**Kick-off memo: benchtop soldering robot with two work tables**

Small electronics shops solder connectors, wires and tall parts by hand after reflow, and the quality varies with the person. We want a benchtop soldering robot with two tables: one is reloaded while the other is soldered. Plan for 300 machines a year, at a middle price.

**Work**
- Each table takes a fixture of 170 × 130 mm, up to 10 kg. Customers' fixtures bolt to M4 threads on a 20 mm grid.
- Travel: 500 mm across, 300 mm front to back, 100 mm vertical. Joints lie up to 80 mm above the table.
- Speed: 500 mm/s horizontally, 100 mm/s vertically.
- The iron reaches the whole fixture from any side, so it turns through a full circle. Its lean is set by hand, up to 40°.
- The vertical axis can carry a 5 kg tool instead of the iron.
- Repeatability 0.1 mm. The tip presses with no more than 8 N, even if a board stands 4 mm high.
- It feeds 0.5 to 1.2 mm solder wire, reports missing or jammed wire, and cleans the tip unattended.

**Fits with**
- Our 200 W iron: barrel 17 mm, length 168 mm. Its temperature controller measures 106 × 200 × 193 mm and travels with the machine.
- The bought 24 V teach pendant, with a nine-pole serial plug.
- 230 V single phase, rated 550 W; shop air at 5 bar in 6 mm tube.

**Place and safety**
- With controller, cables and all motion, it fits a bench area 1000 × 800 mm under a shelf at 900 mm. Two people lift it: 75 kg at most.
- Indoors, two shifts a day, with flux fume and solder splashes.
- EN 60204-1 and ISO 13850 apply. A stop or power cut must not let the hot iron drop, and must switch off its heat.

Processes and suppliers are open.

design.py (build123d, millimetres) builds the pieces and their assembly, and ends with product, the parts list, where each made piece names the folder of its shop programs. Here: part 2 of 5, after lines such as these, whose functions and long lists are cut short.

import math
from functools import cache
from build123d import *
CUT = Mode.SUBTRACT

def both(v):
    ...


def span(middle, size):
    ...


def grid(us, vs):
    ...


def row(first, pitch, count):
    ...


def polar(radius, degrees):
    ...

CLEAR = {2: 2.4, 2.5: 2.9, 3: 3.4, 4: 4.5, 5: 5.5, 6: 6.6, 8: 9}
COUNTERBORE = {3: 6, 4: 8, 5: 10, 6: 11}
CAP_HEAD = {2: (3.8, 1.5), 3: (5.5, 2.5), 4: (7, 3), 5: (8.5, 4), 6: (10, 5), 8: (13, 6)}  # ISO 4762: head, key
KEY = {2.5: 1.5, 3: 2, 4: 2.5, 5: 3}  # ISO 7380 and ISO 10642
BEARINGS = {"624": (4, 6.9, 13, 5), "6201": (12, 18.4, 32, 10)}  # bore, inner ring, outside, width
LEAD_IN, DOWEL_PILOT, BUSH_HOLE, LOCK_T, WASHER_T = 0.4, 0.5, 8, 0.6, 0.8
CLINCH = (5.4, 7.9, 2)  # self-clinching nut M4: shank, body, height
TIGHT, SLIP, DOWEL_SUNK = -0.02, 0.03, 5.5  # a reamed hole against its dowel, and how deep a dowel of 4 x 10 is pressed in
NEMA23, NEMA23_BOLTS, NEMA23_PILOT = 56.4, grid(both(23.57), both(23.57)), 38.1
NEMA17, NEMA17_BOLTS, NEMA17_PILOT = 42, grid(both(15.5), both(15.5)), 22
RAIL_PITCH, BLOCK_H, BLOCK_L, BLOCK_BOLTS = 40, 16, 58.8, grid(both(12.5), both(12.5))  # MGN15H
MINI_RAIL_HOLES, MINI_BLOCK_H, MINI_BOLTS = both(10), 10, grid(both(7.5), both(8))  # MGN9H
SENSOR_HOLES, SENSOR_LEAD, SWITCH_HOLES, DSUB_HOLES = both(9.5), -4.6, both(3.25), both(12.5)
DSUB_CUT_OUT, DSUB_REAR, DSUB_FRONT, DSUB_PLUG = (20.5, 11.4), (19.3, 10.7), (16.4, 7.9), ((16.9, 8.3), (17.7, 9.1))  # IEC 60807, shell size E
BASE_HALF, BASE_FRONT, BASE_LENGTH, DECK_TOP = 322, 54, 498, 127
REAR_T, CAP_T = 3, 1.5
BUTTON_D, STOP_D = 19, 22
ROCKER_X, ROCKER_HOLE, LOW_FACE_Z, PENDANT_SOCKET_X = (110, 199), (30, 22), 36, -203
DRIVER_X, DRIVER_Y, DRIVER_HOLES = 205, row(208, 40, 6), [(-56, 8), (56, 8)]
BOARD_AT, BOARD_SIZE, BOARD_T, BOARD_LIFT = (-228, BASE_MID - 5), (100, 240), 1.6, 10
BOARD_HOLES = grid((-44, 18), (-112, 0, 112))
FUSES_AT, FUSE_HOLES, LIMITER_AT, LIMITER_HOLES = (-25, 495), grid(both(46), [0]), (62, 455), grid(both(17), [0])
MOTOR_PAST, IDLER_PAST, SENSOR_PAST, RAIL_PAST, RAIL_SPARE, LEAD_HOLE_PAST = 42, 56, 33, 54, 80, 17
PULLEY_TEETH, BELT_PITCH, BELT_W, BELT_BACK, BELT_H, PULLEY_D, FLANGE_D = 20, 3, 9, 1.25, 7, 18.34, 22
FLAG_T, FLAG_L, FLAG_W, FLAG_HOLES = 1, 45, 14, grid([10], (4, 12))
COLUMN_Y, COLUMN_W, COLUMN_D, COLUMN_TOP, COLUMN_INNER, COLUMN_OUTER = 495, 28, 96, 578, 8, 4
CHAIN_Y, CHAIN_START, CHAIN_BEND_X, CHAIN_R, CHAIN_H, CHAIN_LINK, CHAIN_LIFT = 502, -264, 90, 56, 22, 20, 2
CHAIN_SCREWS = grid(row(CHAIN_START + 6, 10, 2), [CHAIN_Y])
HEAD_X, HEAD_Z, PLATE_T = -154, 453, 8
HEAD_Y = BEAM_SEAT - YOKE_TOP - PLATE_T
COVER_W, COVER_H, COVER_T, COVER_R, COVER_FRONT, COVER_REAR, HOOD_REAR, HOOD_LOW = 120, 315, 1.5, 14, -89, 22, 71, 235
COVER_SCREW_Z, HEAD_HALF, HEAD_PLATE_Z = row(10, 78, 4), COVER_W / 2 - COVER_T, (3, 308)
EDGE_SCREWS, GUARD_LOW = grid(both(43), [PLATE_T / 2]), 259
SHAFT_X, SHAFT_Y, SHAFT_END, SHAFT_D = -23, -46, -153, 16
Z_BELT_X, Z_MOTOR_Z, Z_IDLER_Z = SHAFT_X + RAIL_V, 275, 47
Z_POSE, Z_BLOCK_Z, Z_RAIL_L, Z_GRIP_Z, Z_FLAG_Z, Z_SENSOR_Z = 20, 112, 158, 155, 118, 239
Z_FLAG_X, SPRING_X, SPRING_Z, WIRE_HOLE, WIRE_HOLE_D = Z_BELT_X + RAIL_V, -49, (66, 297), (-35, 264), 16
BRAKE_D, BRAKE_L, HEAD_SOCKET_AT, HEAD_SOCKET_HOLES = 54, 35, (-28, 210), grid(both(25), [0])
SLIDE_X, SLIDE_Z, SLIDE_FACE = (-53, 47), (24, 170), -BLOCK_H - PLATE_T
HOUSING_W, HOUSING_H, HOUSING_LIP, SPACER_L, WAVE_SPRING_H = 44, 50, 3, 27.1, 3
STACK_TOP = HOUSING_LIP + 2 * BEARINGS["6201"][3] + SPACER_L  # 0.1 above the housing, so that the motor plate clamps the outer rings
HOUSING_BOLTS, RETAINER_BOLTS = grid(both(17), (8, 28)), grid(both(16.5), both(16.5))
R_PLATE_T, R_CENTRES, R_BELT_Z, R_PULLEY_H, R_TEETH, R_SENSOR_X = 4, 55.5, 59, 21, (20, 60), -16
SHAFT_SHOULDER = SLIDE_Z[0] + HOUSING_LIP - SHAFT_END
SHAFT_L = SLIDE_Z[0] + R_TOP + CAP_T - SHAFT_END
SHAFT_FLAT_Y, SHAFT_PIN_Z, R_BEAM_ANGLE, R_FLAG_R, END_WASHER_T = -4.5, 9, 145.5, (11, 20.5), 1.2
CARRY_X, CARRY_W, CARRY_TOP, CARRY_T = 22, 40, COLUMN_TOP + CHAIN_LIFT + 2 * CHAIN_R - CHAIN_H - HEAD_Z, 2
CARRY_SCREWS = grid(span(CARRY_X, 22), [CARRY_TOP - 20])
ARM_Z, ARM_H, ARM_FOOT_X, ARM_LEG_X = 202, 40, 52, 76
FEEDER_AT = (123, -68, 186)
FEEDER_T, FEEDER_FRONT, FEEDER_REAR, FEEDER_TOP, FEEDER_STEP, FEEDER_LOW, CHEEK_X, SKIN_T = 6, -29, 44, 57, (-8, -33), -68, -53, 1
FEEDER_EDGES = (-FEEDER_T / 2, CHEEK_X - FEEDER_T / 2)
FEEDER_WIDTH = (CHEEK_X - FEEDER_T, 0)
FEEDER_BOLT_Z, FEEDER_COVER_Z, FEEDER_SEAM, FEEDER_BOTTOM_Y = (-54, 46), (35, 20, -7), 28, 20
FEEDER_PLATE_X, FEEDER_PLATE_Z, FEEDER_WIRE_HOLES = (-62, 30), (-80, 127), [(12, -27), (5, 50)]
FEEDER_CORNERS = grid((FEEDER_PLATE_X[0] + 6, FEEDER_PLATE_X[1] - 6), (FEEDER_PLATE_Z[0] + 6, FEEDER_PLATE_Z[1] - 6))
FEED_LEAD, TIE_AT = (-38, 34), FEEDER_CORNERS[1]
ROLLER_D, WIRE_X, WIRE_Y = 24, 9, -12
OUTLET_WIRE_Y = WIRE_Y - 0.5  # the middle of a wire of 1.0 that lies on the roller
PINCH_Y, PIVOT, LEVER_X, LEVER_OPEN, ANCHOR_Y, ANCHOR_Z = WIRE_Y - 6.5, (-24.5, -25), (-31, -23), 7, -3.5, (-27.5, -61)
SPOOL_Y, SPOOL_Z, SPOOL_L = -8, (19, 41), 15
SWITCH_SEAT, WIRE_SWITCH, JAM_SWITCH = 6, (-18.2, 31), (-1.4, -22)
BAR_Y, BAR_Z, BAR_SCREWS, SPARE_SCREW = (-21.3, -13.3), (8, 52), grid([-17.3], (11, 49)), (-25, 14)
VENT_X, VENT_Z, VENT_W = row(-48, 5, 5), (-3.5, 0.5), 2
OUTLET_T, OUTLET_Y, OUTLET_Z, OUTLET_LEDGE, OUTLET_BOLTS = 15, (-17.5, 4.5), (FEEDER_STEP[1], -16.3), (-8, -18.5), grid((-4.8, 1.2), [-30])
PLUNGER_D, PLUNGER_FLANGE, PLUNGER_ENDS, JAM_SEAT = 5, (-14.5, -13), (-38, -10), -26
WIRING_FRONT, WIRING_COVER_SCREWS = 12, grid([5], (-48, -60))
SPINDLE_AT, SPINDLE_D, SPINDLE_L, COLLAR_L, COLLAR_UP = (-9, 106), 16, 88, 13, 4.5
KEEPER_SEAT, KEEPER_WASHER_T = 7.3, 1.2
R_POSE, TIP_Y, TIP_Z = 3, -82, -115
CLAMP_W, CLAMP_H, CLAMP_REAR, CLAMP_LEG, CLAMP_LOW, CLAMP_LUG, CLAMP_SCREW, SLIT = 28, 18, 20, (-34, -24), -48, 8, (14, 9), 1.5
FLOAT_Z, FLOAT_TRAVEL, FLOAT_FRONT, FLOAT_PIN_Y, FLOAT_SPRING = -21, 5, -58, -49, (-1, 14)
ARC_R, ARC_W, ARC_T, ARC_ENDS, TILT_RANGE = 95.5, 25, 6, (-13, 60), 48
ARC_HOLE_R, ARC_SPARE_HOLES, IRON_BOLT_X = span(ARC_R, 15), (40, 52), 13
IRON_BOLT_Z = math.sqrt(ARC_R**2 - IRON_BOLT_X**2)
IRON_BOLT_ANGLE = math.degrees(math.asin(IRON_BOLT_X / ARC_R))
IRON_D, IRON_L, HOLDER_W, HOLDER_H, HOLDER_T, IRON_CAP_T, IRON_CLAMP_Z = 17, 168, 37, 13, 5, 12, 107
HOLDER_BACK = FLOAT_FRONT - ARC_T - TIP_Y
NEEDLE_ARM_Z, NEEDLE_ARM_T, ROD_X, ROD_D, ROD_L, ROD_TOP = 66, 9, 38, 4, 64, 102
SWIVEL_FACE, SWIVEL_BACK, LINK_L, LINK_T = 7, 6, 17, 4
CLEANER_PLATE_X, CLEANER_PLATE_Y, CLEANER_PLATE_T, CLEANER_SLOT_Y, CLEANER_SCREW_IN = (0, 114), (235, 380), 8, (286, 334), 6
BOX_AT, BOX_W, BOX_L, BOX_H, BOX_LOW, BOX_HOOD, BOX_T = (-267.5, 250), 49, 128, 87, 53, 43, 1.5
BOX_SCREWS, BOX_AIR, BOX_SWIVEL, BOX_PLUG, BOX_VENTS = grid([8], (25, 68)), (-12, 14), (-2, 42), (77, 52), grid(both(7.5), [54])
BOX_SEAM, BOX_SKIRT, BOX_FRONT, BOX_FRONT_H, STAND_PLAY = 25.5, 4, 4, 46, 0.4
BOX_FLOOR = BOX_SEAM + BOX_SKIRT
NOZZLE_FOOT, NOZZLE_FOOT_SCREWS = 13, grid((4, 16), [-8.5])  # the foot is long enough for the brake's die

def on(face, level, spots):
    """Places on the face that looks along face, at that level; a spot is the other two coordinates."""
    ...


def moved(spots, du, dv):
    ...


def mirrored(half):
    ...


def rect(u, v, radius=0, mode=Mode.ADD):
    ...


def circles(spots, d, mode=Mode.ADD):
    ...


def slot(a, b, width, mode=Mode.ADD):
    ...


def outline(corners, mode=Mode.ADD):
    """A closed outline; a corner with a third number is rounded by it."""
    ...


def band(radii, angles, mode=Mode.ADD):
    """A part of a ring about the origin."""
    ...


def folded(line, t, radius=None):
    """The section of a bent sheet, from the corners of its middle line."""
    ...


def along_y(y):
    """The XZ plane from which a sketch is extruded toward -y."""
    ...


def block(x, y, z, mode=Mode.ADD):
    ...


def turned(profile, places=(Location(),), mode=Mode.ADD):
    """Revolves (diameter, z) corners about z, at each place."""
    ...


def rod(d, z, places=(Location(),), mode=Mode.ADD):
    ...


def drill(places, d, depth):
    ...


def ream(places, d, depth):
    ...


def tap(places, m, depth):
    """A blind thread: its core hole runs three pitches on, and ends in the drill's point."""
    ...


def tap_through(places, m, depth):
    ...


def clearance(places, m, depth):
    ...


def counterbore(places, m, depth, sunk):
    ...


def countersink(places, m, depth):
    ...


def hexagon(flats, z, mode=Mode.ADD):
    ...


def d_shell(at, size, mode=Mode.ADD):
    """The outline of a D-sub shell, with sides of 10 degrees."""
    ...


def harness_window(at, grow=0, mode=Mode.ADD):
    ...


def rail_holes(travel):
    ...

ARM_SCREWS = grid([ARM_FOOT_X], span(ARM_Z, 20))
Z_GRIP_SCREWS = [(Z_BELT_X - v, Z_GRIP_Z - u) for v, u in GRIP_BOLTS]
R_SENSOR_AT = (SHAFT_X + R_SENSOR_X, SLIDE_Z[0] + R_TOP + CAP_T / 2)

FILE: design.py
def make_z_slide():
    back = SLIDE_FACE + PLATE_T
    with BuildPart() as slide:
        with BuildSketch(along_y(back)):
            rect(SLIDE_X, SLIDE_Z, 3)
        extrude(amount=PLATE_T)
        counterbore(on("-Y", SLIDE_FACE, moved(BLOCK_BOLTS, SHAFT_X, Z_BLOCK_Z) + Z_GRIP_SCREWS), 3, PLATE_T, 3.5)
        counterbore(on("+Y", back, moved(HOUSING_BOLTS, SHAFT_X, SLIDE_Z[0])), 4, PLATE_T, 4.4)
        tap_through(on("-Y", SLIDE_FACE, moved(FLAG_HOLES, Z_FLAG_X, Z_FLAG_Z) + [(R_SENSOR_AT[0], R_SENSOR_AT[1] + z) for z in SENSOR_HOLES]), 3, PLATE_T)
        tap_through(on("-Y", SLIDE_FACE, [(SPRING_X, SPRING_Z[0])]), 4, PLATE_T)
    return slide.part


def make_r_housing():
    with BuildPart() as housing:
        with BuildSketch():
            RectangleRounded(HOUSING_W, HOUSING_W, 2)
        extrude(amount=HOUSING_H)
        ream(on("+Z", HOUSING_H, [(0, 0)]), BEARINGS["6201"][2], HOUSING_H - HOUSING_LIP)
        drill(on("-Z", 0, [(0, 0)]), 27, HOUSING_LIP)
        tap(on("+Z", HOUSING_H, RETAINER_BOLTS), 4, 9.5)
        tap(on("+Y", HOUSING_W / 2, HOUSING_BOLTS), 4, 9.5)
    return housing.part


def make_r_motor_plate():
    """Carries the R motor on slots, and clamps the outer rings in their housing."""
    with BuildPart() as plate:
        with BuildSketch():
            rect((-HOUSING_W / 2, R_CENTRES + 22), both(HOUSING_W / 2 - 0.5), 3)
            circles([(0, 0)], 27, CUT)
            circles(RETAINER_BOLTS, CLEAR[4], CUT)
            slot((R_CENTRES - 1, 0), (R_CENTRES + 1, 0), NEMA17_PILOT + 0.5, CUT)
            for x, y in moved(NEMA17_BOLTS, R_CENTRES, 0):
                slot((x - 1, y), (x + 1, y), CLEAR[3], CUT)
        extrude(amount=R_PLATE_T)
    return plate.part


SHAFT_FLAT = (SHAFT_L - 11, SHAFT_L + 1)


def make_r_shaft():
    journal, seat = BEARINGS["6201"][0], SHAFT_SHOULDER
    with BuildPart() as shaft:
        turned([(0, 0), (SHAFT_D - 1, 0), (SHAFT_D, 0.5), (SHAFT_D, seat), (journal, seat), (journal, SHAFT_L - 0.3), (journal - 0.6, SHAFT_L), (0, SHAFT_L)])
        tap(on("+Z", SHAFT_L, [(0, 0)]), 5, 12)
        block(both(8), (-journal, SHAFT_FLAT_Y), SHAFT_FLAT, CUT)  # for the pulley's set screw and the flag
        ream(on("+X", SHAFT_D / 2, [(0, SHAFT_PIN_Z)]), 4 + TIGHT, SHAFT_D)
    return shaft.part


def sleeve(bore, outside, length):
    with BuildPart() as ring:
        turned([(bore, 0), (outside, 0), (outside, length), (bore, length)])
    return ring.part


def make_outer_spacer():
    return sleeve(27, 31.8, SPACER_L)


PULLEY_SPACER_Z = STACK_TOP + WAVE_SPRING_H


def make_pulley_spacer():
    """Sets the wave spring, which draws both inner rings together with 110 N and so takes all play out of the bearings."""
    return sleeve(12.2, 18, R_BELT_Z - PULLEY_SPACER_Z)


def make_r_flag():
    """Half a disc, keyed on the shaft's flat: it fills the sensor over one half of the range, so the way home is known from anywhere, and its edge is the zero."""
    edge, (hub, rim) = R_BEAM_ANGLE - R_POSE, R_FLAG_R
    with BuildPart() as flag:
        with BuildSketch():
            Circle(hub)
            band((hub - 1, rim), (edge - 180, edge))
        extrude(amount=CAP_T)
        with BuildSketch():
            Circle(BEARINGS["6201"][0] / 2 + 0.05)
            rect(both(hub), (-hub, SHAFT_FLAT_Y - 0.05), mode=CUT)
        extrude(amount=CAP_T, mode=CUT)
    return flag.part


def make_head_cover():
    side, front = (COVER_W - COVER_T) / 2, COVER_FRONT + COVER_T / 2
    with BuildPart() as cover:
        with BuildSketch():
            folded([(-side, HOOD_REAR), (-side, front), (side, front), (side, HOOD_REAR)], COVER_T, COVER_R - COVER_T)
        extrude(amount=COVER_H)
        block(both(COVER_W), (COVER_REAR, HOOD_REAR), (0, HOOD_LOW), CUT)
        block((0, COVER_W), (PLATE_T - 0.5, COVER_REAR), span(ARM_Z, ARM_H + 2), CUT)
        holes = grid([PLATE_T / 2], COVER_SCREW_Z)
        clearance(on("+X", COVER_W / 2, holes) + on("-X", -COVER_W / 2, holes), 3, COVER_T)
    return cover.part


def cover_inside(rear, gap):
    half, front, radius = HEAD_HALF - gap, COVER_FRONT + COVER_T + gap, COVER_R - COVER_T - gap
    outline([(-half, rear), (-half, front, radius), (half, front, radius), (half, rear)])


def make_cover_lid():
    with BuildPart() as lid:
        with BuildSketch():
            cover_inside(HOOD_REAR, 0)
        extrude(amount=-COVER_T)
    return lid.part


def make_motor_guard():
    """Closes the hood round the Z motor's brake and stays on the head plate, so that the cover draws off forward."""
    top, rear = HEAD_PLATE_Z[1] + COVER_T / 2, HOOD_REAR - COVER_T / 2
    with BuildPart() as guard:
        with BuildSketch(Plane.YZ):
            folded([(-1, top), (rear, top), (rear, GUARD_LOW)], COVER_T)
        extrude(amount=HEAD_HALF - 1, both=True)
        with BuildSketch(along_y(HOOD_REAR)):
            slot((Z_BELT_X, Z_MOTOR_Z), (Z_BELT_X, GUARD_LOW), BRAKE_D + 2)
        extrude(amount=COVER_T, mode=CUT)
        clearance(on("+Z", HEAD_PLATE_Z[1] + COVER_T, EDGE_SCREWS), 3, COVER_T)
    return guard.part


def make_head_bottom():
    with BuildPart() as bottom:
        with BuildSketch():
            cover_inside(PLATE_T, 0.5)
            circles([(SHAFT_X, SHAFT_Y)], SHAFT_D + 4, CUT)
            circles(EDGE_SCREWS, CLEAR[3], CUT)
        extrude(amount=-COVER_T)
    return bottom.part


CHAIN_END_SCREWS = grid(span(CARRY_X - 4, 14), [CHAIN_Y - HEAD_Y + 8])  # behind the Z brake, where a key reaches them from above


def make_chain_bracket():
    with BuildPart() as bracket:
        with BuildSketch(Plane.YZ.offset(CARRY_X)):
            folded([(PLATE_T + CARRY_T / 2, CARRY_TOP - 30), (PLATE_T + CARRY_T / 2, CARRY_TOP - CARRY_T / 2), (CHAIN_Y - HEAD_Y + 19, CARRY_TOP - CARRY_T / 2)], CARRY_T)
        extrude(amount=CARRY_W / 2, both=True)
        clearance(on("+Y", PLATE_T + CARRY_T, CARRY_SCREWS), 4, CARRY_T)
        drill(on("+Z", CARRY_TOP, CHAIN_END_SCREWS), CLINCH[0], CARRY_T)
    return bracket.part


ARM_BACK, ARM_FRONT = PLATE_T + 8, FEEDER_AT[1] + FEEDER_REAR + FEEDER_T
ARM_BOLTS = grid([ARM_LEG_X], span(ARM_Z, 20))


def make_feeder_bracket():
    left, right = span(ARM_LEG_X, 16)
    with BuildPart() as bracket:
        with BuildSketch(Plane.XY.offset(ARM_Z)):
            outline([(ARM_FOOT_X - 6, PLATE_T), (left, PLATE_T, 5.5), (left, ARM_FRONT), (right, ARM_FRONT), (right, ARM_BACK), (ARM_FOOT_X - 6, ARM_BACK)])
        extrude(amount=ARM_H / 2, both=True)
        clearance(on("+Y", ARM_BACK, ARM_SCREWS), 4, ARM_BACK - PLATE_T)
        clearance(on("+Y", ARM_BACK, ARM_BOLTS), 4, ARM_BACK - ARM_FRONT)
    return bracket.part


# ---- Feeder
FEEDER_BOLTS = grid(FEEDER_EDGES, FEEDER_BOLT_Z)
FEEDER_OUTLINE = [(FEEDER_FRONT, FEEDER_STEP[1]), (*FEEDER_STEP, 3.2), (FEEDER_STEP[0], FEEDER_LOW, 1.2), (FEEDER_REAR, FEEDER_LOW), (FEEDER_REAR, FEEDER_TOP), (FEEDER_FRONT, FEEDER_TOP, 1.2)]


def make_feeder_plate():
    with BuildPart() as plate:
        with BuildSketch(along_y(FEEDER_REAR + FEEDER_T)):
            rect(FEEDER_PLATE_X, FEEDER_PLATE_Z, 2)
        extrude(amount=FEEDER_T)
        clearance(on("-Y", FEEDER_REAR, FEEDER_CORNERS), 4, FEEDER_T)
        clearance(on("-Y", FEEDER_REAR, FEEDER_BOLTS), 3, FEEDER_T)
        clearance(on("-Y", FEEDER_REAR, [SPINDLE_AT]), 6, FEEDER_T)
        drill(on("-Y", FEEDER_REAR, FEEDER_WIRE_HOLES), BUSH_HOLE, FEEDER_T)
        tap_through(on("-Y", FEEDER_REAR, moved(ARM_BOLTS, -FEEDER_AT[0], -FEEDER_AT[2])), 4, FEEDER_T)
    return plate.part


def feeder_wall(x):
    """What the side and the cheek share: outline, pivot hole and the threads in their edges."""
    with BuildSketch(Plane.YZ.offset(x)) as wall:
        outline(FEEDER_OUTLINE)
    extrude(wall.sketch, FEEDER_T / 2, both=True)
    ream(on("+X", x + FEEDER_T / 2, [PIVOT]), 5, FEEDER_T)
    tap(on("+Y", FEEDER_REAR, grid([x], FEEDER_BOLT_Z)), 3, 7)
    tap(on("-Y", FEEDER_FRONT, grid([x], FEEDER_COVER_Z)) + on("-Z", FEEDER_LOW, [(x, FEEDER_BOTTOM_Y)]), 3, 6)


def make_feeder_side():
    with BuildPart() as side:
        feeder_wall(FEEDER_EDGES[0])
        tap_through(on("+X", 0, BAR_SCREWS), 2, FEEDER_T)
        drill(on("+X", 0, [(0, 0)]), NEMA17_PILOT + 0.1, FEEDER_T)
        countersink(on("+X", 0, NEMA17_BOLTS), 3, FEEDER_T)
        tap_through(on("+X", 0, grid([SPOOL_Y], SPOOL_Z) + OUTLET_BOLTS + WIRING_COVER_SCREWS + [SPARE_SCREW]), 3, FEEDER_T)
        tap_through(on("+X", 0, [(ANCHOR_Y, ANCHOR_Z[1])]), 4, FEEDER_T)
    return side.part


def make_switch_bar():
    """Stands before the guide spools and carries the wire switch."""
    with BuildPart() as bar:
        block((0, SWITCH_SEAT), BAR_Y, BAR_Z)
        clearance(on("+X", SWITCH_SEAT, BAR_SCREWS), 2, SWITCH_SEAT)
        tap_through(on("+X", SWITCH_SEAT, moved(grid([0], SWITCH_HOLES), *WIRE_SWITCH)), 2, SWITCH_SEAT)
    return bar.part


def make_feeder_cheek():
    with BuildPart() as cheek:
        feeder_wall(FEEDER_EDGES[1])
    return cheek.part


def feeder_skin(line):
    with BuildSketch(Plane.YZ.offset(FEEDER_WIDTH[0])) as section:
        folded(line, SKIN_T)
    extrude(section.sketch, -FEEDER_WIDTH[0], dir=(1, 0, 0))


SKIN_FRONT = FEEDER_FRONT - SKIN_T / 2


def make_feeder_top_cover():
    with BuildPart() as cover:
        feeder_skin([(SKIN_FRONT, FEEDER_SEAM + 0.5), (SKIN_FRONT, FEEDER_TOP + SKIN_T / 2), (FEEDER_REAR - 0.5, FEEDER_TOP + SKIN_T / 2)])
        clearance(on("-Y", FEEDER_FRONT - SKIN_T, grid(FEEDER_EDGES, FEEDER_COVER_Z[:1])), 3, SKIN_T)
        drill(on("+Z", FEEDER_TOP + SKIN_T, [FEED_LEAD]), BUSH_HOLE, SKIN_T)
    return cover.part


def make_feeder_front_cover():
    low = FEEDER_STEP[1] - 1 - SKIN_T / 2
    with BuildPart() as cover:
        feeder_skin([(SKIN_FRONT, FEEDER_SEAM - 0.5), (SKIN_FRONT, low), (FEEDER_STEP[0] - 4, low)])
        clearance(on("-Y", FEEDER_FRONT - SKIN_T, grid(FEEDER_EDGES, FEEDER_COVER_Z[1:])), 3, SKIN_T)
        with BuildSketch(along_y(FEEDER_FRONT)):
            rect(span(sum(LEVER_X) / 2, 12), (-30.5, -14), 1)
            circles([(-14, -20)], 3)
            for x in VENT_X:
                slot(*((x, z) for z in VENT_Z), VENT_W)
        extrude(amount=SKIN_T, mode=CUT)
    return cover.part


def make_feeder_bottom_cover():
    front, low = FEEDER_STEP[0] - SKIN_T / 2, FEEDER_LOW - SKIN_T / 2
    with BuildPart() as cover:
        feeder_skin([(front, FEEDER_STEP[1] - 3.5), (front, low), (FEEDER_REAR - 0.5, low)])
        clearance(on("-Z", FEEDER_LOW - SKIN_T, grid(FEEDER_EDGES, [FEEDER_BOTTOM_Y])), 3, SKIN_T)
    return cover.part


def make_wiring_cover():
    with BuildPart() as cover:
        with BuildSketch(Plane.XY.offset(FEEDER_LOW)):
            folded([(SKIN_T / 2, 1), (SKIN_T / 2, WIRING_FRONT + SKIN_T / 2), (25.5, WIRING_FRONT + SKIN_T / 2), (25.5, FEEDER_REAR - 0.5)], SKIN_T)
        extrude(amount=49)
        block((0, SKIN_T), (0, OUTLET_Y[1] + 1), (OUTLET_Z[0] - 1, 0), CUT)
        clearance(on("+X", SKIN_T, WIRING_COVER_SCREWS), 3, SKIN_T)
        drill(on("-Y", WIRING_FRONT, FEEDER_WIRE_HOLES[:1]), BUSH_HOLE, SKIN_T)
    return cover.part


ROLLER_HUB, ROLLER_RIM, ROLLER_SCREW_X, KNOB_SEAT, KNOB_X = 15, span(WIRE_X, 5), 14.5, 14, (17.5, 23)


def make_feed_roller():
    """Along z. The rim is knurled, and bites into the wire."""
    (near, far), (shoulder, end) = ROLLER_RIM, KNOB_X
    with BuildPart() as roller:
        turned([(5.02, near), (ROLLER_D, near), (ROLLER_D, far), (ROLLER_HUB + 1.6, far), (ROLLER_HUB, far + 0.8), (ROLLER_HUB, shoulder), (KNOB_SEAT, shoulder),
                (KNOB_SEAT, end - 0.4), (KNOB_SEAT - 0.8, end), (5.02, end)])
        tap_through(on("+X", ROLLER_HUB / 2, [(0, ROLLER_SCREW_X)]), 3, ROLLER_HUB / 2)
    return roller.part


def make_feed_knob():
    """Turns the roller by hand for threading."""
    bore, (near, far) = KNOB_SEAT - 0.04, KNOB_X
    with BuildPart() as knob:
        turned([(bore, near), (19, near), (19, far - 0.5), (18, far), (bore, far)])
    return knob.part


ARM_X = (0.5, 5.5)


def make_pressure_arm():
    with BuildPart() as arm:
        with BuildSketch(Plane.YZ.offset(ARM_X[0])):
            slot(PIVOT, (PINCH_Y, 0), 9)
            rect(span(PIVOT[0], 9), (PIVOT[1] - 8, PIVOT[1]))
        extrude(amount=ARM_X[1] - ARM_X[0])
        rod(6.5, (0, 1), on("+X", ARM_X[1], [(PINCH_Y, 0)]))
        ream(on("+X", ARM_X[1], [PIVOT]), 5, 5)
        tap_through(on("+X", ARM_X[1] + 1, [(PINCH_Y, 0)]), 4, 6)
        tap_through(on("-Z", PIVOT[1] - 8, [(sum(ARM_X) / 2, PIVOT[0])]), 3, 8)
    return arm.part


PIVOT_CLIP_X = -FEEDER_T - 0.9
PIVOT_FLATS = [(span(sum(ARM_X) / 2, 3.6), -1), (span(sum(LEVER_X) / 2, 6), 1)]


def make_pivot_shaft():
    low, high = FEEDER_WIDTH[0], ARM_X[1] + 1
    with BuildPart() as shaft:
        turned([(0, low), (4.35, low), (4.95, low + 0.3), (4.95, PIVOT_CLIP_X), (4, PIVOT_CLIP_X), (4, PIVOT_CLIP_X + 0.75), (4.95, PIVOT_CLIP_X + 0.75),
                (4.95, high - 0.3), (4.35, high), (0, high)], on("+X", 0, [(0, 0)]))
        for x, hand in PIVOT_FLATS:
            block(x, both(3), (2 * hand, 3 * hand), CUT)
    return shaft.part


def make_release_lever():
    """Pressed down, it opens the rollers; its tail carries the spring and stops under the motor."""
    with BuildPart() as lever:
        with BuildSketch(Plane.YZ.offset(LEVER_X[0])):
            outline([(-50, -22, 2), (-31, -28.5), (-28, -29.5), (-18, -31), (1, -31, 1), (0.5, -24), (-21.5, -23, 1.7), (-21.5, -17), (-27.5, -17), (-30, -21, 2), (-48, -15, 2)])
        extrude(amount=LEVER_X[1] - LEVER_X[0])
        ream(on("+X", LEVER_X[1], [PIVOT]), 5, 8)
        tap_through(on("+X", LEVER_X[1], [(ANCHOR_Y, ANCHOR_Z[0])]), 4, 8)
        tap_through(on("+Z", -17, [(sum(LEVER_X) / 2, PIVOT[0])]), 3, 8)
    return lever.part


def make_guide_spool():
    near, far = span(WIRE_X, 3)
    with BuildPart() as spool:
        turned([(3.2, 0), (10, 0), (10, near), (7, near), (7, far), (10, far), (10, SPOOL_L - 0.5), (9, SPOOL_L), (3.2, SPOOL_L)])
    return spool.part


def make_outlet_block():
    """Guides the plunger; the jam switch lies on its ledge."""
    (front, rear), (low, high) = OUTLET_Y, OUTLET_Z
    with BuildPart() as outlet:
        with BuildSketch(Plane.YZ):
            outline([(front, low), (rear, low), (rear, OUTLET_LEDGE[1]), (*OUTLET_LEDGE, 3.2), (OUTLET_WIRE_Y + 1.5, high), (front, high)])
        extrude(amount=OUTLET_T)
        block((SWITCH_SEAT, OUTLET_T), (OUTLET_LEDGE[0], rear), OUTLET_Z, CUT)
        clearance(on("+X", SWITCH_SEAT, OUTLET_BOLTS), 3, SWITCH_SEAT)
        tap_through(on("+X", SWITCH_SEAT, moved(grid(SWITCH_HOLES, [0]), *JAM_SWITCH)), 2, SWITCH_SEAT)
        drill(on("+Z", high, [(WIRE_X, OUTLET_WIRE_Y)]), 7, high - JAM_SEAT)
        ream(on("-Z", low, [(WIRE_X, OUTLET_WIRE_Y)]), PLUNGER_D + 0.03, JAM_SEAT - low)
    return outlet.part


PLUNGER_BORE, FUNNEL_D, PLUNGER_THREAD = 2, 4.2, (PLUNGER_ENDS[0], OUTLET_Z[0] - 1.1)


def make_jam_plunger():
    """Carries the tube. Wire that jams in the needle pushes the tube away, and so draws the flange down onto the switch."""
    (tip, relief), (under, over), nose, shank = PLUNGER_THREAD, PLUNGER_FLANGE, PLUNGER_ENDS[1], PLUNGER_D - 0.03
    with BuildPart() as plunger:
        turned([(PLUNGER_BORE, tip), (3.1, tip), (4, tip + 0.45), (4, relief), (3.1, relief), (3.1, OUTLET_Z[0]), (shank, OUTLET_Z[0]), (shank, under), (11, under), (11, over),
                (PLUNGER_D, over), (PLUNGER_D, nose), (FUNNEL_D, nose), (PLUNGER_BORE, nose - (FUNNEL_D - PLUNGER_BORE) / 2)])
    return plunger.part


def make_spool_spindle():
    with BuildPart() as spindle:
        turned([(0, 0), (26, 0), (26, 3), (SPINDLE_D, 3), (SPINDLE_D, SPINDLE_L - 0.5), (SPINDLE_D - 1, SPINDLE_L), (0, SPINDLE_L)])
        tap(on("-Z", 0, [(0, 0)]), 6, 12)
        tap(on("+Z", SPINDLE_L, [(0, COLLAR_UP / 2)]), 4, 9)
    return spindle.part


def make_spool_keeper():
    """With its screw eased, half a turn brings it into line with the spindle, and a spool slides over it."""
    with BuildPart() as keeper:
        turned([(0, 0), (SPINDLE_D, 0), (SPINDLE_D, COLLAR_L - 0.5), (SPINDLE_D - 1, COLLAR_L), (0, COLLAR_L)])
        counterbore(on("+Z", COLLAR_L, [(0, -COLLAR_UP / 2)]), 4, COLLAR_L, COLLAR_L - KEEPER_SEAT)
    return keeper.part


# ---- Iron mount
def make_shaft_clamp():
    front, back = CLAMP_LEG
    with BuildPart() as clamp:
        with BuildSketch(Plane.YZ):
            outline([(CLAMP_REAR, 0), (CLAMP_REAR, CLAMP_H), (FLOAT_FRONT, CLAMP_H), (FLOAT_FRONT, CLAMP_LUG), (front, CLAMP_LUG, 3.2), (front, CLAMP_LOW), (back, CLAMP_LOW), (back, 0, 5.5)])
        extrude(amount=CLAMP_W / 2, both=True)
        ream(on("+Z", CLAMP_H, [(0, 0)]), SHAFT_D + 0.02, CLAMP_H)
        ream(on("+X", CLAMP_W / 2, [(0, SHAFT_PIN_Z)]), 4 + SLIP, CLAMP_W)  # a cross pin sets its angle and height on the shaft
        tap_through(on("-X", -CLAMP_W / 2, [CLAMP_SCREW]), 4, CLAMP_W / 2)
        counterbore(on("+X", CLAMP_W / 2, [CLAMP_SCREW]), 4, CLAMP_W / 2, 4.5)
        block(span(0, SLIT), (0, CLAMP_REAR), (0, CLAMP_H), CUT)
        drill(on("+Z", CLAMP_H, [(0, FLOAT_PIN_Y)]), 4.2, CLAMP_H - CLAMP_LUG)
        drill(on("-Z", CLAMP_LUG, [(0, FLOAT_PIN_Y)]), 6.5, FLOAT_SPRING[1] - CLAMP_LUG)
        tap_through(on("-Y", front, [(0, FLOAT_Z + z) for z in MINI_RAIL_HOLES]), 3, back - front)
    return clamp.part


FLOAT_BACK, FLOAT_TOP, NUT_T = CLAMP_LEG[0] - MINI_BLOCK_H, CLAMP_LUG - FLOAT_TRAVEL, 4
ARC_SCREWS = grid([0], ARC_HOLE_R)


def make_float_block():
    """Rides up against its spring when the tip lands."""
    with BuildPart() as slider:
        block(span(0, CLAMP_W), (FLOAT_FRONT, FLOAT_BACK), (-34, FLOAT_TOP))
        block(span(0, CLAMP_W), (FLOAT_FRONT, FLOAT_FRONT + NUT_T + 0.5), span(TIP_Z + ARC_R - 0.5, 9), CUT)
        counterbore(on("-Y", FLOAT_FRONT, moved(MINI_BOLTS, 0, FLOAT_Z)), 3, FLOAT_BACK - FLOAT_FRONT, 6.8)
        tap(on("-Y", FLOAT_FRONT, moved(ARC_SCREWS, 0, TIP_Z)), 3, 7)
        drill(on("+Z", FLOAT_TOP, [(0, FLOAT_PIN_Y)]), 6.5, FLOAT_TOP - FLOAT_SPRING[0])
        tap(on("+Z", FLOAT_SPRING[0], [(0, FLOAT_PIN_Y)]), 3, 6)
    return slider.part


FLOAT_PIN_THREAD = (FLOAT_SPRING[0] - 5, FLOAT_SPRING[0] - 1.1)


def make_float_pin():
    """Guides the spring; its head is the float's lower stop."""
    tip, relief = FLOAT_PIN_THREAD
    with BuildPart() as pin:
        turned([(0, tip), (2.3, tip), (3, tip + 0.35), (3, relief), (2.3, relief), (2.3, FLOAT_SPRING[0]), (4, FLOAT_SPRING[0]), (4, CLAMP_H), (8, CLAMP_H), (8, CLAMP_H + 12), (0, CLAMP_H + 12)])
    return pin.part


def make_tilt_arc():
    """About the tip, so that tilting doesn't move the working point."""
    ends = (90 - IRON_BOLT_ANGLE, 90 + IRON_BOLT_ANGLE + TILT_RANGE)
    with BuildPart() as arc:
        with BuildSketch(along_y(HOLDER_BACK + ARC_T)):
            band(span(ARC_R, ARC_W), [90 + a for a in ARC_ENDS])
            band(span(ARC_R, CLEAR[4]), ends, CUT)
            circles([polar(ARC_R, a) for a in ends], CLEAR[4], CUT)
        extrude(amount=ARC_T)
        countersink(on("-Y", HOLDER_BACK, ARC_SCREWS), 3, ARC_T)
        clearance(on("-Y", HOLDER_BACK, [polar(r, 90 + a) for r in ARC_HOLE_R for a in ARC_SPARE_HOLES]), 3, ARC_T)
    return arc.part


TILT_BOLTS, IRON_BOLTS = (grid(both(IRON_BOLT_X), [z]) for z in (IRON_BOLT_Z, IRON_CLAMP_Z))


def make_arc_nut():
    with BuildPart() as nut:
        with BuildSketch(along_y(HOLDER_BACK + ARC_T + NUT_T)):
            band(span(ARC_R, 7), span(90, 22))
        extrude(amount=NUT_T)
        tap_through(on("-Y", HOLDER_BACK + ARC_T, TILT_BOLTS), 4, NUT_T)
    return nut.part


def make_iron_holder():
    """Two screws through its plate lock the tilt; the cap above them has its own two, so that either is eased without the other."""
    low, high = span(IRON_CLAMP_Z, HOLDER_H)
    with BuildPart() as holder:
        with BuildSketch(along_y(HOLDER_BACK)):
            outline([(-HOLDER_W / 2, high), (-HOLDER_W / 2, 62), (-9, 52), (9, 52), (HOLDER_W / 2, 62), (HOLDER_W / 2, high)])
        extrude(amount=HOLDER_T)
        block(span(0, HOLDER_W), (0.5, HOLDER_BACK), (low, high))
        with BuildSketch(along_y(HOLDER_BACK + 2)):  # this tongue runs in the arc's slot
            band(span(ARC_R, CLEAR[4] - 0.1), span(90, 9))
        extrude(amount=2)
        rod(IRON_D, (low, high), mode=CUT)
        tap(on("-Y", 0.5, IRON_BOLTS), 4, 10)
        clearance(on("-Y", HOLDER_BACK - HOLDER_T, TILT_BOLTS), 4, HOLDER_T)
    return holder.part


def make_iron_cap():
    with BuildPart() as cap:
        with BuildSketch(Plane.XY.offset(IRON_CLAMP_Z)):
            rect(span(0, HOLDER_W), (-IRON_CAP_T, -0.5))
            Circle(IRON_D / 2, mode=CUT)
        extrude(amount=HOLDER_H / 2, both=True)
        clearance(on("-Y", -IRON_CAP_T, IRON_BOLTS), 4, IRON_CAP_T)
    return cap.part


NEEDLE_CLAMP_X, NEEDLE_ARM_X = -16, (-20, 50)

def make_needle_arm():
    with BuildPart() as arm:
        with BuildSketch():
            Circle(12)
            rect(NEEDLE_ARM_X, both(6))
            fillet([v for v in vertices() if abs(abs(v.X) - 10.4) < 0.1], 3.2)
        extrude(amount=NEEDLE_ARM_T / 2, both=True)
        ream(on("+Z", NEEDLE_ARM_T / 2, [(0, 0)]), IRON_D + 0.02, NEEDLE_ARM_T)
        ream(on("+Z", NEEDLE_ARM_T / 2, [(ROD_X, 0)]), ROD_D + 0.03, NEEDLE_ARM_T)
        clearance(on("-Y", -6, [(NEEDLE_CLAMP_X, 0)]), 3, 6)
        tap_through(on("+Y", 6, [(NEEDLE_CLAMP_X, 0)]), 3, 6)
        tap_through(on("-Y", -6, [(ROD_X, 0)]), 3, 6)
        block((NEEDLE_ARM_X[0], 0), span(0, SLIT), span(0, NEEDLE_ARM_T), CUT)
    return arm.part


def make_swivel_rod():
    with BuildPart() as post:
        rod(ROD_D, (-ROD_L, 0))
    return post.part


def make_swivel():
    """Holds a rod along z by a set screw, and is screwed to a link by its front face."""
    with BuildPart() as swivel:
        block(both(4), (-SWIVEL_FACE, SWIVEL_BACK), both(4))
        tap_through(on("-Y", -SWIVEL_FACE, [(0, 0)]), 3, SWIVEL_FACE + SWIVEL_BACK)
        ream(on("+Z", 4, [(0, 0)]), ROD_D + 0.03, 8)
    return swivel.part


def make_swivel_link():
    with BuildPart() as link:
        with BuildSketch(Plane.XZ):
            slot((0, 0), (LINK_L, 0), 9.5)
        extrude(amount=LINK_T)
        clearance(on("+Y", 0, [(0, 0), (LINK_L, 0)]), 3, LINK_T)
    return link.part


# ---- Tip cleaner
def make_cleaner_plate():
    box = (BOX_AT[0] + BASE_HALF, BOX_AT[1])
    with BuildPart() as plate:
        with BuildSketch():
            rect(CLEANER_PLATE_X, CLEANER_PLATE_Y, 2)
            for y in CLEANER_SLOT_Y:
                slot((CLEANER_SCREW_IN, y), (CLEANER_SCREW_IN + 11, y), CLEAR[4], CUT)
        extrude(amount=CLEANER_PLATE_T)
        with BuildSketch(Plane.XY.offset(CLEANER_PLATE_T)):
            for y in CLEANER_SLOT_Y:
                slot((CLEANER_SCREW_IN, y), (CLEANER_SCREW_IN + 11, y), COUNTERBORE[4])
        extrude(amount=-4, mode=CUT)
        tap_through(on("+Z", CLEANER_PLATE_T, moved(BOX_SCREWS, *box)), 4, CLEANER_PLATE_T)
        tap_through(on("+Z", CLEANER_PLATE_T, moved(NOZZLE_FOOT_SCREWS, *box)), 3, CLEANER_PLATE_T)
    return plate.part


def make_cleaner_stand():
    """The dross box lies on its edges, before two horns; the air hose runs under the box, between its cheeks."""
    x, horn = BOX_W / 2 - BOX_T - STAND_PLAY - BOX_T / 2, BOX_FLOOR + BOX_SKIRT
    with BuildPart() as stand:
        with BuildSketch(along_y(BOX_L + 5)):
            folded([(-x, horn), (-x, BOX_T / 2), (x, BOX_T / 2), (x, horn)], BOX_T)
        extrude(amount=BOX_L + 5 - BOX_T - 0.5)
        block(both(BOX_W), (0, BOX_L + 0.5), (BOX_FLOOR, horn), CUT)
        clearance(on("+Z", BOX_T, BOX_SCREWS), 4, BOX_T)
    return stand.part


def make_nozzle_bracket():
    """Stays on the plate with union and nozzle, which so keeps its aim while the box is emptied."""
    mid = BOX_T / 2
    with BuildPart() as bracket:
        with BuildSketch(Plane.YZ):
            folded([(mid, BOX_LOW), (mid, mid), (-NOZZLE_FOOT, mid)], BOX_T)
        extrude(amount=BOX_W / 2 - BOX_T, both=True)
        clearance(on("+Z", BOX_T, NOZZLE_FOOT_SCREWS), 3, BOX_T)
        drill(on("-Y", 0, [BOX_AIR]), 8.2, BOX_T)
        clearance(on("-Y", 0, [BOX_SWIVEL]), 3, BOX_T)
    return bracket.part


def make_cleaner_tray():
    """The closed floor of the dross box, with its two ends; the blown air leaves at the rear."""
    front, low, rear = BOX_FRONT + BOX_T / 2, BOX_FLOOR + BOX_T / 2, BOX_L - BOX_T / 2
    with BuildPart() as tray:
        with BuildSketch(Plane.YZ):
            folded([(front, BOX_FRONT_H), (front, low), (rear, low), (rear, BOX_H - BOX_T)], BOX_T)
        extrude(amount=BOX_W / 2 - BOX_T, both=True)
        drill(on("+Y", BOX_L, BOX_VENTS), 5, BOX_T)
    return tray.part


def make_cleaner_hood():
    top, front = BOX_H - BOX_T / 2, BOX_L - BOX_HOOD + BOX_T / 2
    with BuildPart() as hood:
        with BuildSketch(Plane.YZ):
            folded([(BOX_L, top), (front, top), (front, BOX_H - 26)], BOX_T)
        extrude(amount=BOX_W / 2 - BOX_T, both=True)
    return hood.part


def make_cleaner_left_wall():
    """Full height, with a lip that catches the blown solder. The screw in its side only plugs a spare hole."""
    x = BOX_T / 2 - BOX_W / 2
    with BuildPart() as wall:
        with BuildSketch(along_y(BOX_L)):
            folded([(x, BOX_SEAM), (x, BOX_H - BOX_T / 2), (x + 8, BOX_H - BOX_T / 2)], BOX_T)
        extrude(amount=BOX_L - BOX_T - 0.5)
        block((-BOX_W, 0), (BOX_L - BOX_HOOD - 2, BOX_L), (BOX_H - 5, BOX_H), CUT)
        block(span(x, BOX_T), (BOX_L - BOX_HOOD, BOX_L), (BOX_SEAM, BOX_H))
        tap_through(on("-X", -BOX_W / 2, [BOX_PLUG]), 3, BOX_T)
    return wall.part


def make_cleaner_right_wall():
    front, hood = BOX_FRONT, BOX_L - BOX_HOOD
    with BuildPart() as wall:
        with BuildSketch(Plane.YZ.offset(BOX_W / 2)):
            outline([(front, BOX_SEAM), (BOX_L, BOX_SEAM), (BOX_L, BOX_H, 2), (hood, BOX_H, 2), (hood, BOX_LOW, 2), (front, BOX_LOW)])
        extrude(amount=-BOX_T)
    return wall.part


def make_motion_board():
    with BuildPart() as board:
        with BuildSketch():
            Rectangle(*BOARD_SIZE)
            circles(BOARD_HOLES, 3.2, CUT)
        extrude(amount=BOARD_T)
    return board.part


def coil(outside, wire, length):
    return sleeve(outside - 2 * wire, outside, length)


ANCHOR_D, ANCHOR_L = 5, 13
BALANCE_SPRING = (11, 1.2, SPRING_Z[1] - SPRING_Z[0] - ANCHOR_D)
PINCH_SPRING = (6.5, 0.9, ANCHOR_Z[0] - ANCHOR_Z[1] - ANCHOR_D)
TIP_SPRING = (6, 0.5, FLOAT_SPRING[1] - FLOAT_SPRING[0])
JAM_SPRING = (6.5, 0.5, PLUNGER_FLANGE[0] - JAM_SEAT)


def make_balance_spring():
    return coil(*BALANCE_SPRING)


def make_pinch_spring():
    return coil(*PINCH_SPRING)


def make_float_spring():
    return coil(*TIP_SPRING)


def make_jam_spring():
    return coil(*JAM_SPRING)


# ---- Bought parts: fasteners and bearings
@cache
def screw(kind, m, length):
    """ISO 4762 (cap), ISO 7380 (button), ISO 10642 (sunk) or ISO 4026 (set)."""
    cap, rim = CAP_HEAD.get(m, (0, 0))[0], 1.9 * m
    heads = {"cap": [(m, 0), (cap, 0), (cap, 0.9 * m), (0.9 * cap, m), (0, m)],
             "button": [(m, 0), (rim, 0), (rim, 0.08 * m), (0.9 * rim, 0.22 * m), (0.78 * m, 0.55 * m), (0, 0.55 * m)],
             "sunk": [(m, -0.62 * m), (2.24 * m, 0), (0, 0)],
             "set": [(m, 0), (0, 0)]}
    top, key = heads[kind][-1][1], {"cap": CAP_HEAD.get(m, (0, 0))[1], "set": m / 2}.get(kind) or KEY[m]
    with BuildPart() as part:
        turned([(0, -length), (0.78 * m, -length), (m, 0.12 * m - length), *heads[kind]])
        hexagon(key, (top - 0.4 * m, top), CUT)
    return part.part


def body(profile):
    with BuildPart() as part:
        turned(profile)
    return part.part


def hex_bolt():
    """ISO 4017, M3 x 6."""
    with BuildPart() as part:
        hexagon(5.5, (0, 2))
        rod(3, (-6, 0))
    return part.part


@cache
def clinch_nut():
    shank, outside, height = CLINCH
    return body([(4, -0.9), (shank, -0.9), (shank, 0), (outside, 0), (outside, height), (4, height)])


@cache
def dowel(d, length):
    """ISO 2338."""
    return body([(0, 0), (d - 0.8, 0), (d, 0.4), (d, length - 0.4), (d - 0.8, length), (0, length)])


def e_clip():
    with BuildPart() as clip:
        turned([(4, 0), (9, 0), (9, 0.7), (4, 0.7)])
        block((0, 5), both(1.67), (0, 0.7), CUT)
    return clip.part


@cache
def inner_ring(size):
    bore, ring, _, width = BEARINGS[size]
    return sleeve(bore, ring, width)


@cache
def outer_ring(size):
    _, ring, outside, width = BEARINGS[size]
    shield = (ring + 3 * outside) / 4
    return body([(ring + 0.1, 0.2), (shield, 0.2), (shield, 0), (outside - 0.6, 0), (outside, 0.3), (outside, width - 0.3), (outside - 0.6, width),
                 (shield, width), (shield, width - 0.2), (ring + 0.1, width - 0.2)])


@cache
def nut(bore, flats, height):
    with BuildPart() as part:
        hexagon(flats, (0, height))
        rod(bore, (0, height), mode=CUT)
    return part.part


@cache
def slot_nut():
    """Fits a T-slot of size 8."""
    with BuildPart() as part:
        block(both(11), both(7.5), (-6, 0))
        block(both(11), both(3.9), (0, 2))
        tap_through(on("+Z", 2, [(0, 0)]), 8, 8)
    return part.part


@cache
def stud(d, height, m, length):
    """A round body on a threaded stud: foot or buffer."""
    return body([(0, -length), (m, -length), (m, 0), (d, 0), (d, height - 1), (d - 2, height), (0, height)])


@cache
def spring_anchor():
    """The spring's hook lies in the groove."""
    low, high = span(8.25, 2.5)
    return body([(0, -6), (4, -6), (4, 0), (ANCHOR_D, 0), (ANCHOR_D, low), (3, low), (3, high), (ANCHOR_D, high), (ANCHOR_D, ANCHOR_L - 1), (3, ANCHOR_L), (0, ANCHOR_L)])


@cache
def cable_bush(hole):
    return body([(hole - 3, -9), (hole - 1, -9), (hole + 0.2, -8), (hole + 0.2, 0), (hole + 3, 0), (hole + 3, 1.5), (hole - 3, 1.5)])


@cache
def window_grommet(depth):
    with BuildPart() as grommet:
        for grow, amount in ((1.5, 1.5), (0.1, -depth)):
            with BuildSketch() as ring:
                harness_window((0, 0), grow)
                harness_window((0, 0), -1, CUT)
            extrude(ring.sketch, amount)
    return grommet.part


def cable_tie():
    """Through a corner hole of the feeder plate, and over the motor's lead."""
    with BuildPart() as tie:
        block(span(0, 2.5), (-1, FEEDER_T + 1), (0.5, 12))
        block(span(0, 2.5), (0, FEEDER_T), (1.5, 11), CUT)
        block(span(0, 4), span(FEEDER_T / 2, 4), (12, 15))
    return tie.part


@cache
def lock_washer(m):
    """DIN 6798 A, pressed flat."""
    return sleeve(m + 0.3, 2 * m, LOCK_T)


@cache
def pillar(flats, height):
    """An M3 stud below, an M3 thread above."""
    with BuildPart() as part:
        hexagon(flats, (0, height))
        rod(3, (-PILLAR_STUD, 0))
        drill(on("+Z", height, [(0, 0)]), 3, height - 0.5)
    return part.part


# ---- Bought parts: drives and guides
Y_MOTOR_L, X_MOTOR_L, SMALL_MOTOR_L, MOTOR_FLANGE, MOTOR_LEAD_IN, PILLAR_STUD = 76, 56, 40, 5, 8, 4
Z_BUFFER_D, Z_BUFFER_H, RAIL_SCREW_H, MINI_RAIL_SCREW_H = 12, 14, 5.5, 3
R_PULLEY_D, R_SCREW_H = (12.22, 37.69), (12, 16.5)


@cache
def stator(size, length):
    """Face on z = 0; the lead leaves toward +y."""
    large = size == NEMA23
    with BuildPart() as motor:
        with BuildSketch():
            RectangleRounded(size, size, 4)
        extrude(amount=-length)
        rod(NEMA23_PILOT if large else NEMA17_PILOT, (0, 1.6))
        block(both(6), (0, size / 2 + 1.5), span(MOTOR_LEAD_IN - length, 8))
        drill(on("+Z", 1.6, [(0, 0)]), 8.1 if large else 5.1, length - 4)
        if large:
            drill(on("+Z", 0, NEMA23_BOLTS), 5, MOTOR_FLANGE)
            for x, y in NEMA23_BOLTS:
                block(span(1.1 * x, 14), span(1.1 * y, 14), (-length, -MOTOR_FLANGE), CUT)
        else:
            tap_through(on("+Z", 0, NEMA17_BOLTS), 3, 5)
    return motor.part


def braked_stator():
    """The spring-applied brake sits on the rear end of the shaft."""
    with BuildPart() as motor:
        add(stator(NEMA23, X_MOTOR_L))
        rod(BRAKE_D, (-X_MOTOR_L - BRAKE_L, -X_MOTOR_L))
    return motor.part


@cache
def rotor(d, reach, length):
    with BuildPart() as shaft:
        rod(d, (5.7 - length, reach))
        block((d / 2 - 0.5, d), both(d), (2, reach), CUT)
    return shaft.part


@cache
def toothed_wheel(bore):
    """HTD 3M, between two flanges."""
    low, high = span(BELT_H, BELT_W + 1)
    with BuildPart() as wheel:
        turned([(bore, low - 1), (FLANGE_D, low - 1), (FLANGE_D, low), (PULLEY_D, low), (PULLEY_D, high), (FLANGE_D, high), (FLANGE_D, high + 1), (bore, high + 1)])
        with BuildSketch(Plane.XY.offset(low)):
            with PolarLocations(PULLEY_D / 2 - 0.3, PULLEY_TEETH):
                Circle(0.9)
        extrude(amount=high - low, mode=CUT)
    return wheel.part


PULLEY_SCREWS = on("+X", 7.5, [(0, BELT_H)]) + on("+Y", 8, [(0, BELT_H)])


@cache
def drive_pulley():
    """Flush with the shaft's end. Its two set screws lie in the teeth, above the seat, where a key reaches them between the belt's runs."""
    with BuildPart() as pulley:
        add(toothed_wheel(8))
        rod(4, (-4.6, 2), PULLEY_SCREWS, CUT)
    return pulley.part


def r_pulley(k):
    teeth, bore, hub, height, m = R_PULLEY_D[k], (5, 12)[k], (16, 25)[k], (16, R_PULLEY_H)[k], (3, 4)[k]
    rim = (16, 42)[k]
    with BuildPart() as pulley:
        turned([(bore, 0), (rim, 0), (rim, 1), (teeth, 1), (teeth, 8), (rim, 8), (rim, 9), (hub, 9), (hub, height), (bore, height)])
        tap_through(on("+X", hub / 2, [(0, R_SCREW_H[k])]), m, hub / 2)
    return pulley.part


def belt(centres, diameters, back, z):
    """Round two wheels, the first at the origin and the second along +y."""
    def loop(grow, mode):
        r, big = (d / 2 + grow for d in diameters)
        lean = math.degrees(math.asin((r - big) / centres))
        (a, b), (c, d) = polar(r, lean), polar(big, lean)
        add(Face(Wire([Edge.make_line((a, b), (c, centres + d)), Edge.make_three_point_arc((c, centres + d), (0, centres + big), (-c, centres + d)),
                       Edge.make_line((-c, centres + d), (-a, b)), Edge.make_three_point_arc((-a, b), (0, -r), (a, b))])), mode=mode)

    with BuildPart() as part:
        with BuildSketch(Plane.XY.offset(z[0])):
            loop(back, Mode.ADD)
            loop(0, CUT)
        extrude(amount=z[1] - z[0])
    return part.part


def axis_belt(centres):
    return belt(centres, (PULLEY_D, PULLEY_D), BELT_BACK, span(BELT_H, BELT_W))


def rail_profile(width, height, grow=0.0, mode=Mode.ADD):
    w, top, race = width / 2 + grow, height + grow, 0.7 * height
    outline(mirrored([(w, 0), (w, race - 1 + grow), (w - 1, race - 1 + grow), (w - 1, race + 1 - grow), (w, race + 1 - grow), (w, top)]), mode)


def guide_rail(width, height, length, holes, seat):
    with BuildPart() as rail:
        with BuildSketch(Plane.XZ):
            rail_profile(width, height)
        extrude(amount=length / 2, both=True)
        counterbore(on("+Z", height, grid([0], holes)), 3, height, height - seat)
    return rail.part


@cache
def long_rail(travel):
    return guide_rail(15, 10, travel + RAIL_SPARE, [u + RAIL_PAST - RAIL_SPARE / 2 for u in rail_holes(travel)], RAIL_SCREW_H)


def guide_block(rail, width, low, top, length, bolts):
    with BuildPart() as carriage:
        with BuildSketch(Plane.XZ):
            rect(span(0, width), (low, top))
            rail_profile(*rail, 0.03, CUT)
        extrude(amount=length / 2, both=True)
        tap_through(on("+Z", top, bolts), 3, top / 4 + 1)
    return carriage.part


@cache
def photo_sensor():
    with BuildPart() as sensor:
        block(both(12.7), both(3.5), (0, 3))
        block(both(6.5), both(3.5), (3, 14))
        block(both(2.5), both(3.5), (4, 14), CUT)
        clearance(on("+Z", 3, grid(SENSOR_HOLES, [0])), 3, 3)
    return sensor.part


SWITCH_T, SWITCH_HINGE, SWITCH_SWING, SWITCH_TAG = 5.8, (5, -5.5), 8.7, -5


@cache
def microswitch():
    """Lies on z = 0, its holes along y and its lever toward +x."""
    with BuildPart() as switch:
        block((-1.5, SWITCH_HINGE[0]), both(6.4), (0, SWITCH_T))
        for y in (-5, 0, 5):
            block((SWITCH_TAG, -1.5), span(y, 0.9), span(3, 0.5))
        drill(on("+Z", SWITCH_T, grid([0], SWITCH_HOLES)), 2.1, SWITCH_T)
    return switch.part


@cache
def switch_lever():
    """Its tip goes 2 in."""
    with BuildPart() as lever:
        with BuildSketch(Plane.XY.offset(1)):
            outline(moved([(0, 0), (0.3, 0), (2.3, 13), (2, 13)], *SWITCH_HINGE))
        extrude(amount=4)
    return lever.part


CHAIN_LOW = COLUMN_TOP + CHAIN_LIFT
CHAIN_HEAD_X, CHAIN_RUN_X = HEAD_X + CARRY_X - CARRY_W / 2 + 2, HEAD_X + 8


def chain_fixed_run():
    with BuildPart() as run:
        block((CHAIN_START, CHAIN_BEND_X), both(19.5), (COLUMN_TOP, CHAIN_LOW + CHAIN_H + 2))
        block((CHAIN_START, CHAIN_BEND_X), both(17.5), (CHAIN_LOW, CHAIN_LOW + CHAIN_H + 0.5), CUT)
        joints = row(CHAIN_START + CHAIN_LINK, CHAIN_LINK, (CHAIN_BEND_X - CHAIN_START) // CHAIN_LINK)
        with BuildSketch(Plane.XY.offset(CHAIN_LOW + CHAIN_H / 2)):
            for x in joints:
                rect(span(x, 2), both(20))
                rect(span(x, 7), both(17.5))
            rect((CHAIN_START, joints[0]), both(17.5))
            rect((joints[8], CHAIN_BEND_X), both(17.5))
        extrude(amount=CHAIN_H, mode=CUT)
        clearance(on("+Z", CHAIN_LOW, moved(CHAIN_SCREWS, 0, -CHAIN_Y)), 4, CHAIN_LIFT)
    return run.part


def chain_moving_run():
    """About the middle of its bend."""
    def course(inner, outer):
        with BuildSketch(Plane.XZ) as side:
            band((inner, outer), both(90))
            rect((CHAIN_HEAD_X - CHAIN_BEND_X, 0), (inner, outer))
            rect((CHAIN_RUN_X - CHAIN_BEND_X, 0), (-outer, -inner))
        return side.sketch

    inner = CHAIN_R - CHAIN_H
    upper = row(0, -CHAIN_LINK, 11)
    with BuildPart() as run:
        extrude(course(inner, CHAIN_R), 17.4, both=True)
        extrude(course(inner + 1.5, CHAIN_R - 1.5), 15, both=True, mode=CUT)
        joints = [Pos(x, 0, 0) * Rot(0, a, 0) for x in upper for a in (0, 180)] + [Rot(0, a, 0) for a in row(22.5, 22.5, 7)]
        with Locations(*joints):
            add(Solid.make_box(7, 30, 4, Plane((-3.5, -15, CHAIN_R - 3))), mode=CUT)
            add(Solid.make_box(2, 36, 7, Plane((-1, -18, CHAIN_R - 6))), mode=CUT)
        block((CHAIN_HEAD_X - CHAIN_BEND_X, upper[-1] - 12), both(15), (CHAIN_R - 2, CHAIN_R), CUT)
        clearance(on("+Z", inner + 1.5, moved(CHAIN_END_SCREWS, HEAD_X - CHAIN_BEND_X, HEAD_Y - CHAIN_Y)), 4, 1.5)
    return run.part


# ---- Bought parts: panel and electrics
BUTTON_DEEP, STOP_DEEP, ROCKER_DEEP, SOCKET_OUT, PLUG_L = 25, 38, 18, 6, 36
DRIVER_PLUG, RELAY_H, UNION_L = (-61, -10), 35, 18
FUSES_SIZE, LIMITER_SIZE, TERMINALS_SIZE, MAINS_CORD, SADDLE_H = (84, 40, 24), (24, 14, 24), (60, 30, 16), 8, 10
HEAD_SOCKET_SIZE, HEAD_PLUG_L = (42, 24, 28), 14


@cache
def push_button(lit):
    ring = [(14, 2), (14, 0.5), (17.5, 0.5), (17.5, 2)] if lit else [(15.5, 2), (15.5, 1.4), (16, 1.4), (16, 2)]
    return body([(0, 2), *ring, (20, 2), (22, 0.8), (22, 0), (BUTTON_D, 0), (BUTTON_D, -14), (16, -14), (16, -BUTTON_DEEP), (0, -BUTTON_DEEP)])


def stop_body():
    return body([(0, 9), (24, 9), (26, 1.5), (40, 1.5), (40, 0), (STOP_D, 0), (STOP_D, -14), (20, -14), (20, -STOP_DEEP), (0, -STOP_DEEP)])


def stop_head():
    with BuildPart() as head:
        turned([(0, 9), (20, 9), (20, 12), (32, 12), (32, 21), (0, 21)])
        fillet(head.edges().sort_by(Axis.Z)[-1], 5)
    return head.part


ROCKER_TABS, TAB_L = grid(both(6), both(5)), 8


def rocker_frame():
    """Snaps into the usual cut-out of 30 x 22; two poles on tabs of 6.3."""
    w, h = (size / 2 - 0.1 for size in ROCKER_HOLE)
    with BuildPart() as frame:
        block(both(w + 1.6), both(h + 1.6), (0, 2))
        block(both(w), both(h), (-ROCKER_DEEP, 0))
        for x, y in ROCKER_TABS:
            block(span(x, 0.8), span(y, 6.3), (-ROCKER_DEEP - TAB_L, -ROCKER_DEEP))
        for hand in both(1):
            block((hand * (w - 2), hand * w), both(5), (-15, 0), CUT)
            with BuildSketch(Plane.XZ):
                outline([(hand * x, z) for x, z in ((w - 0.9, -15), (w, -15), (w, -7), (w + 0.6, -3.7), (w + 0.6, -3.05), (w - 0.9, -3.05))])
            extrude(amount=4, both=True)
    return frame.part


def rocker():
    with BuildPart() as key:
        with BuildSketch(Plane.YZ):
            outline([(-9, 2), (9, 2), (9, 3), (0, 4), (-9, 7)])
        extrude(amount=11, both=True)
    return key.part


def d_socket():
    """D-sub, size E; its flange lies on the outside of the panel."""
    with BuildPart() as socket:
        with BuildSketch():
            RectangleRounded(31, 12.5, 1)
            circles(grid(DSUB_HOLES, [0]), 3.1, CUT)
        extrude(amount=1)
        for shell, amount in ((DSUB_REAR, -8), (DSUB_FRONT, SOCKET_OUT)):
            with BuildSketch() as section:
                d_shell((0, 0), shell)
            extrude(section.sketch, amount)
    return socket.part


def d_plug():
    with BuildPart() as plug:
        with BuildSketch(Plane.XZ):
            outline(mirrored([(17, 0), (17, 14), (9, 15), (9, 28), (5, PLUG_L)]))
        extrude(amount=8, both=True)
        fillet(plug.edges().filter_by(Axis.Z).group_by(SortBy.LENGTH)[-1], 3)
        with BuildSketch():
            d_shell((0, 0), DSUB_PLUG[1])
            d_shell((0, 0), DSUB_PLUG[0], CUT)
        extrude(amount=-4)
        drill(on("-Z", 0, grid(DSUB_HOLES, [0])), 3.1, 15)
        rod(6, (14, 15), on("+Z", 0, grid(DSUB_HOLES, [0])), CUT)
    return plug.part


def thumb_screw():
    return body([(0, -17.5), (3, -17.5), (3, 0), (5.5, 0), (5.5, 16), (0, 16)])


def flanged(size, flange, holes, m):
    """A box on a flange 3 thick, with screw holes."""
    with BuildPart() as unit:
        block(span(0, size[0]), span(0, size[1]), (0, size[2]))
        block(span(0, flange), span(0, size[1]), (0, 3))
        clearance(on("+Z", 3, holes), m, 3)
    return unit.part


@cache
def stepper_driver():
    with BuildPart() as driver:
        add(flanged((102, 34, 75), 120, DRIVER_HOLES, 4))
        block((DRIVER_PLUG[0], 0), span(DRIVER_PLUG[1], 8), (3, 45))
        for x in row(-44, 8, 12):
            block(span(x, 5), (10, 17), (3, 75), CUT)
    return driver.part


def fuse_block():
    """Two feeds: six ways for the drivers, and one for the motion board; the return bar lies along its rear edge."""
    with BuildPart() as unit:
        add(flanged(FUSES_SIZE, 100, FUSE_HOLES, 4))
        with Locations(*[(x, 0, FUSES_SIZE[2]) for x in row(-36, 12, 7)]):
            Box(4, 11, 8)
    return unit.part


def head_plug():
    """30 poles in three rows, with a key and a latch."""
    width, height, deep = HEAD_SOCKET_SIZE
    with BuildPart() as plug:
        block(span(0, width), span(0, height - 6), (deep, deep + HEAD_PLUG_L))
        block(both(4), (height / 2 - 3, height / 2), (deep, deep + 8))
    return plug.part
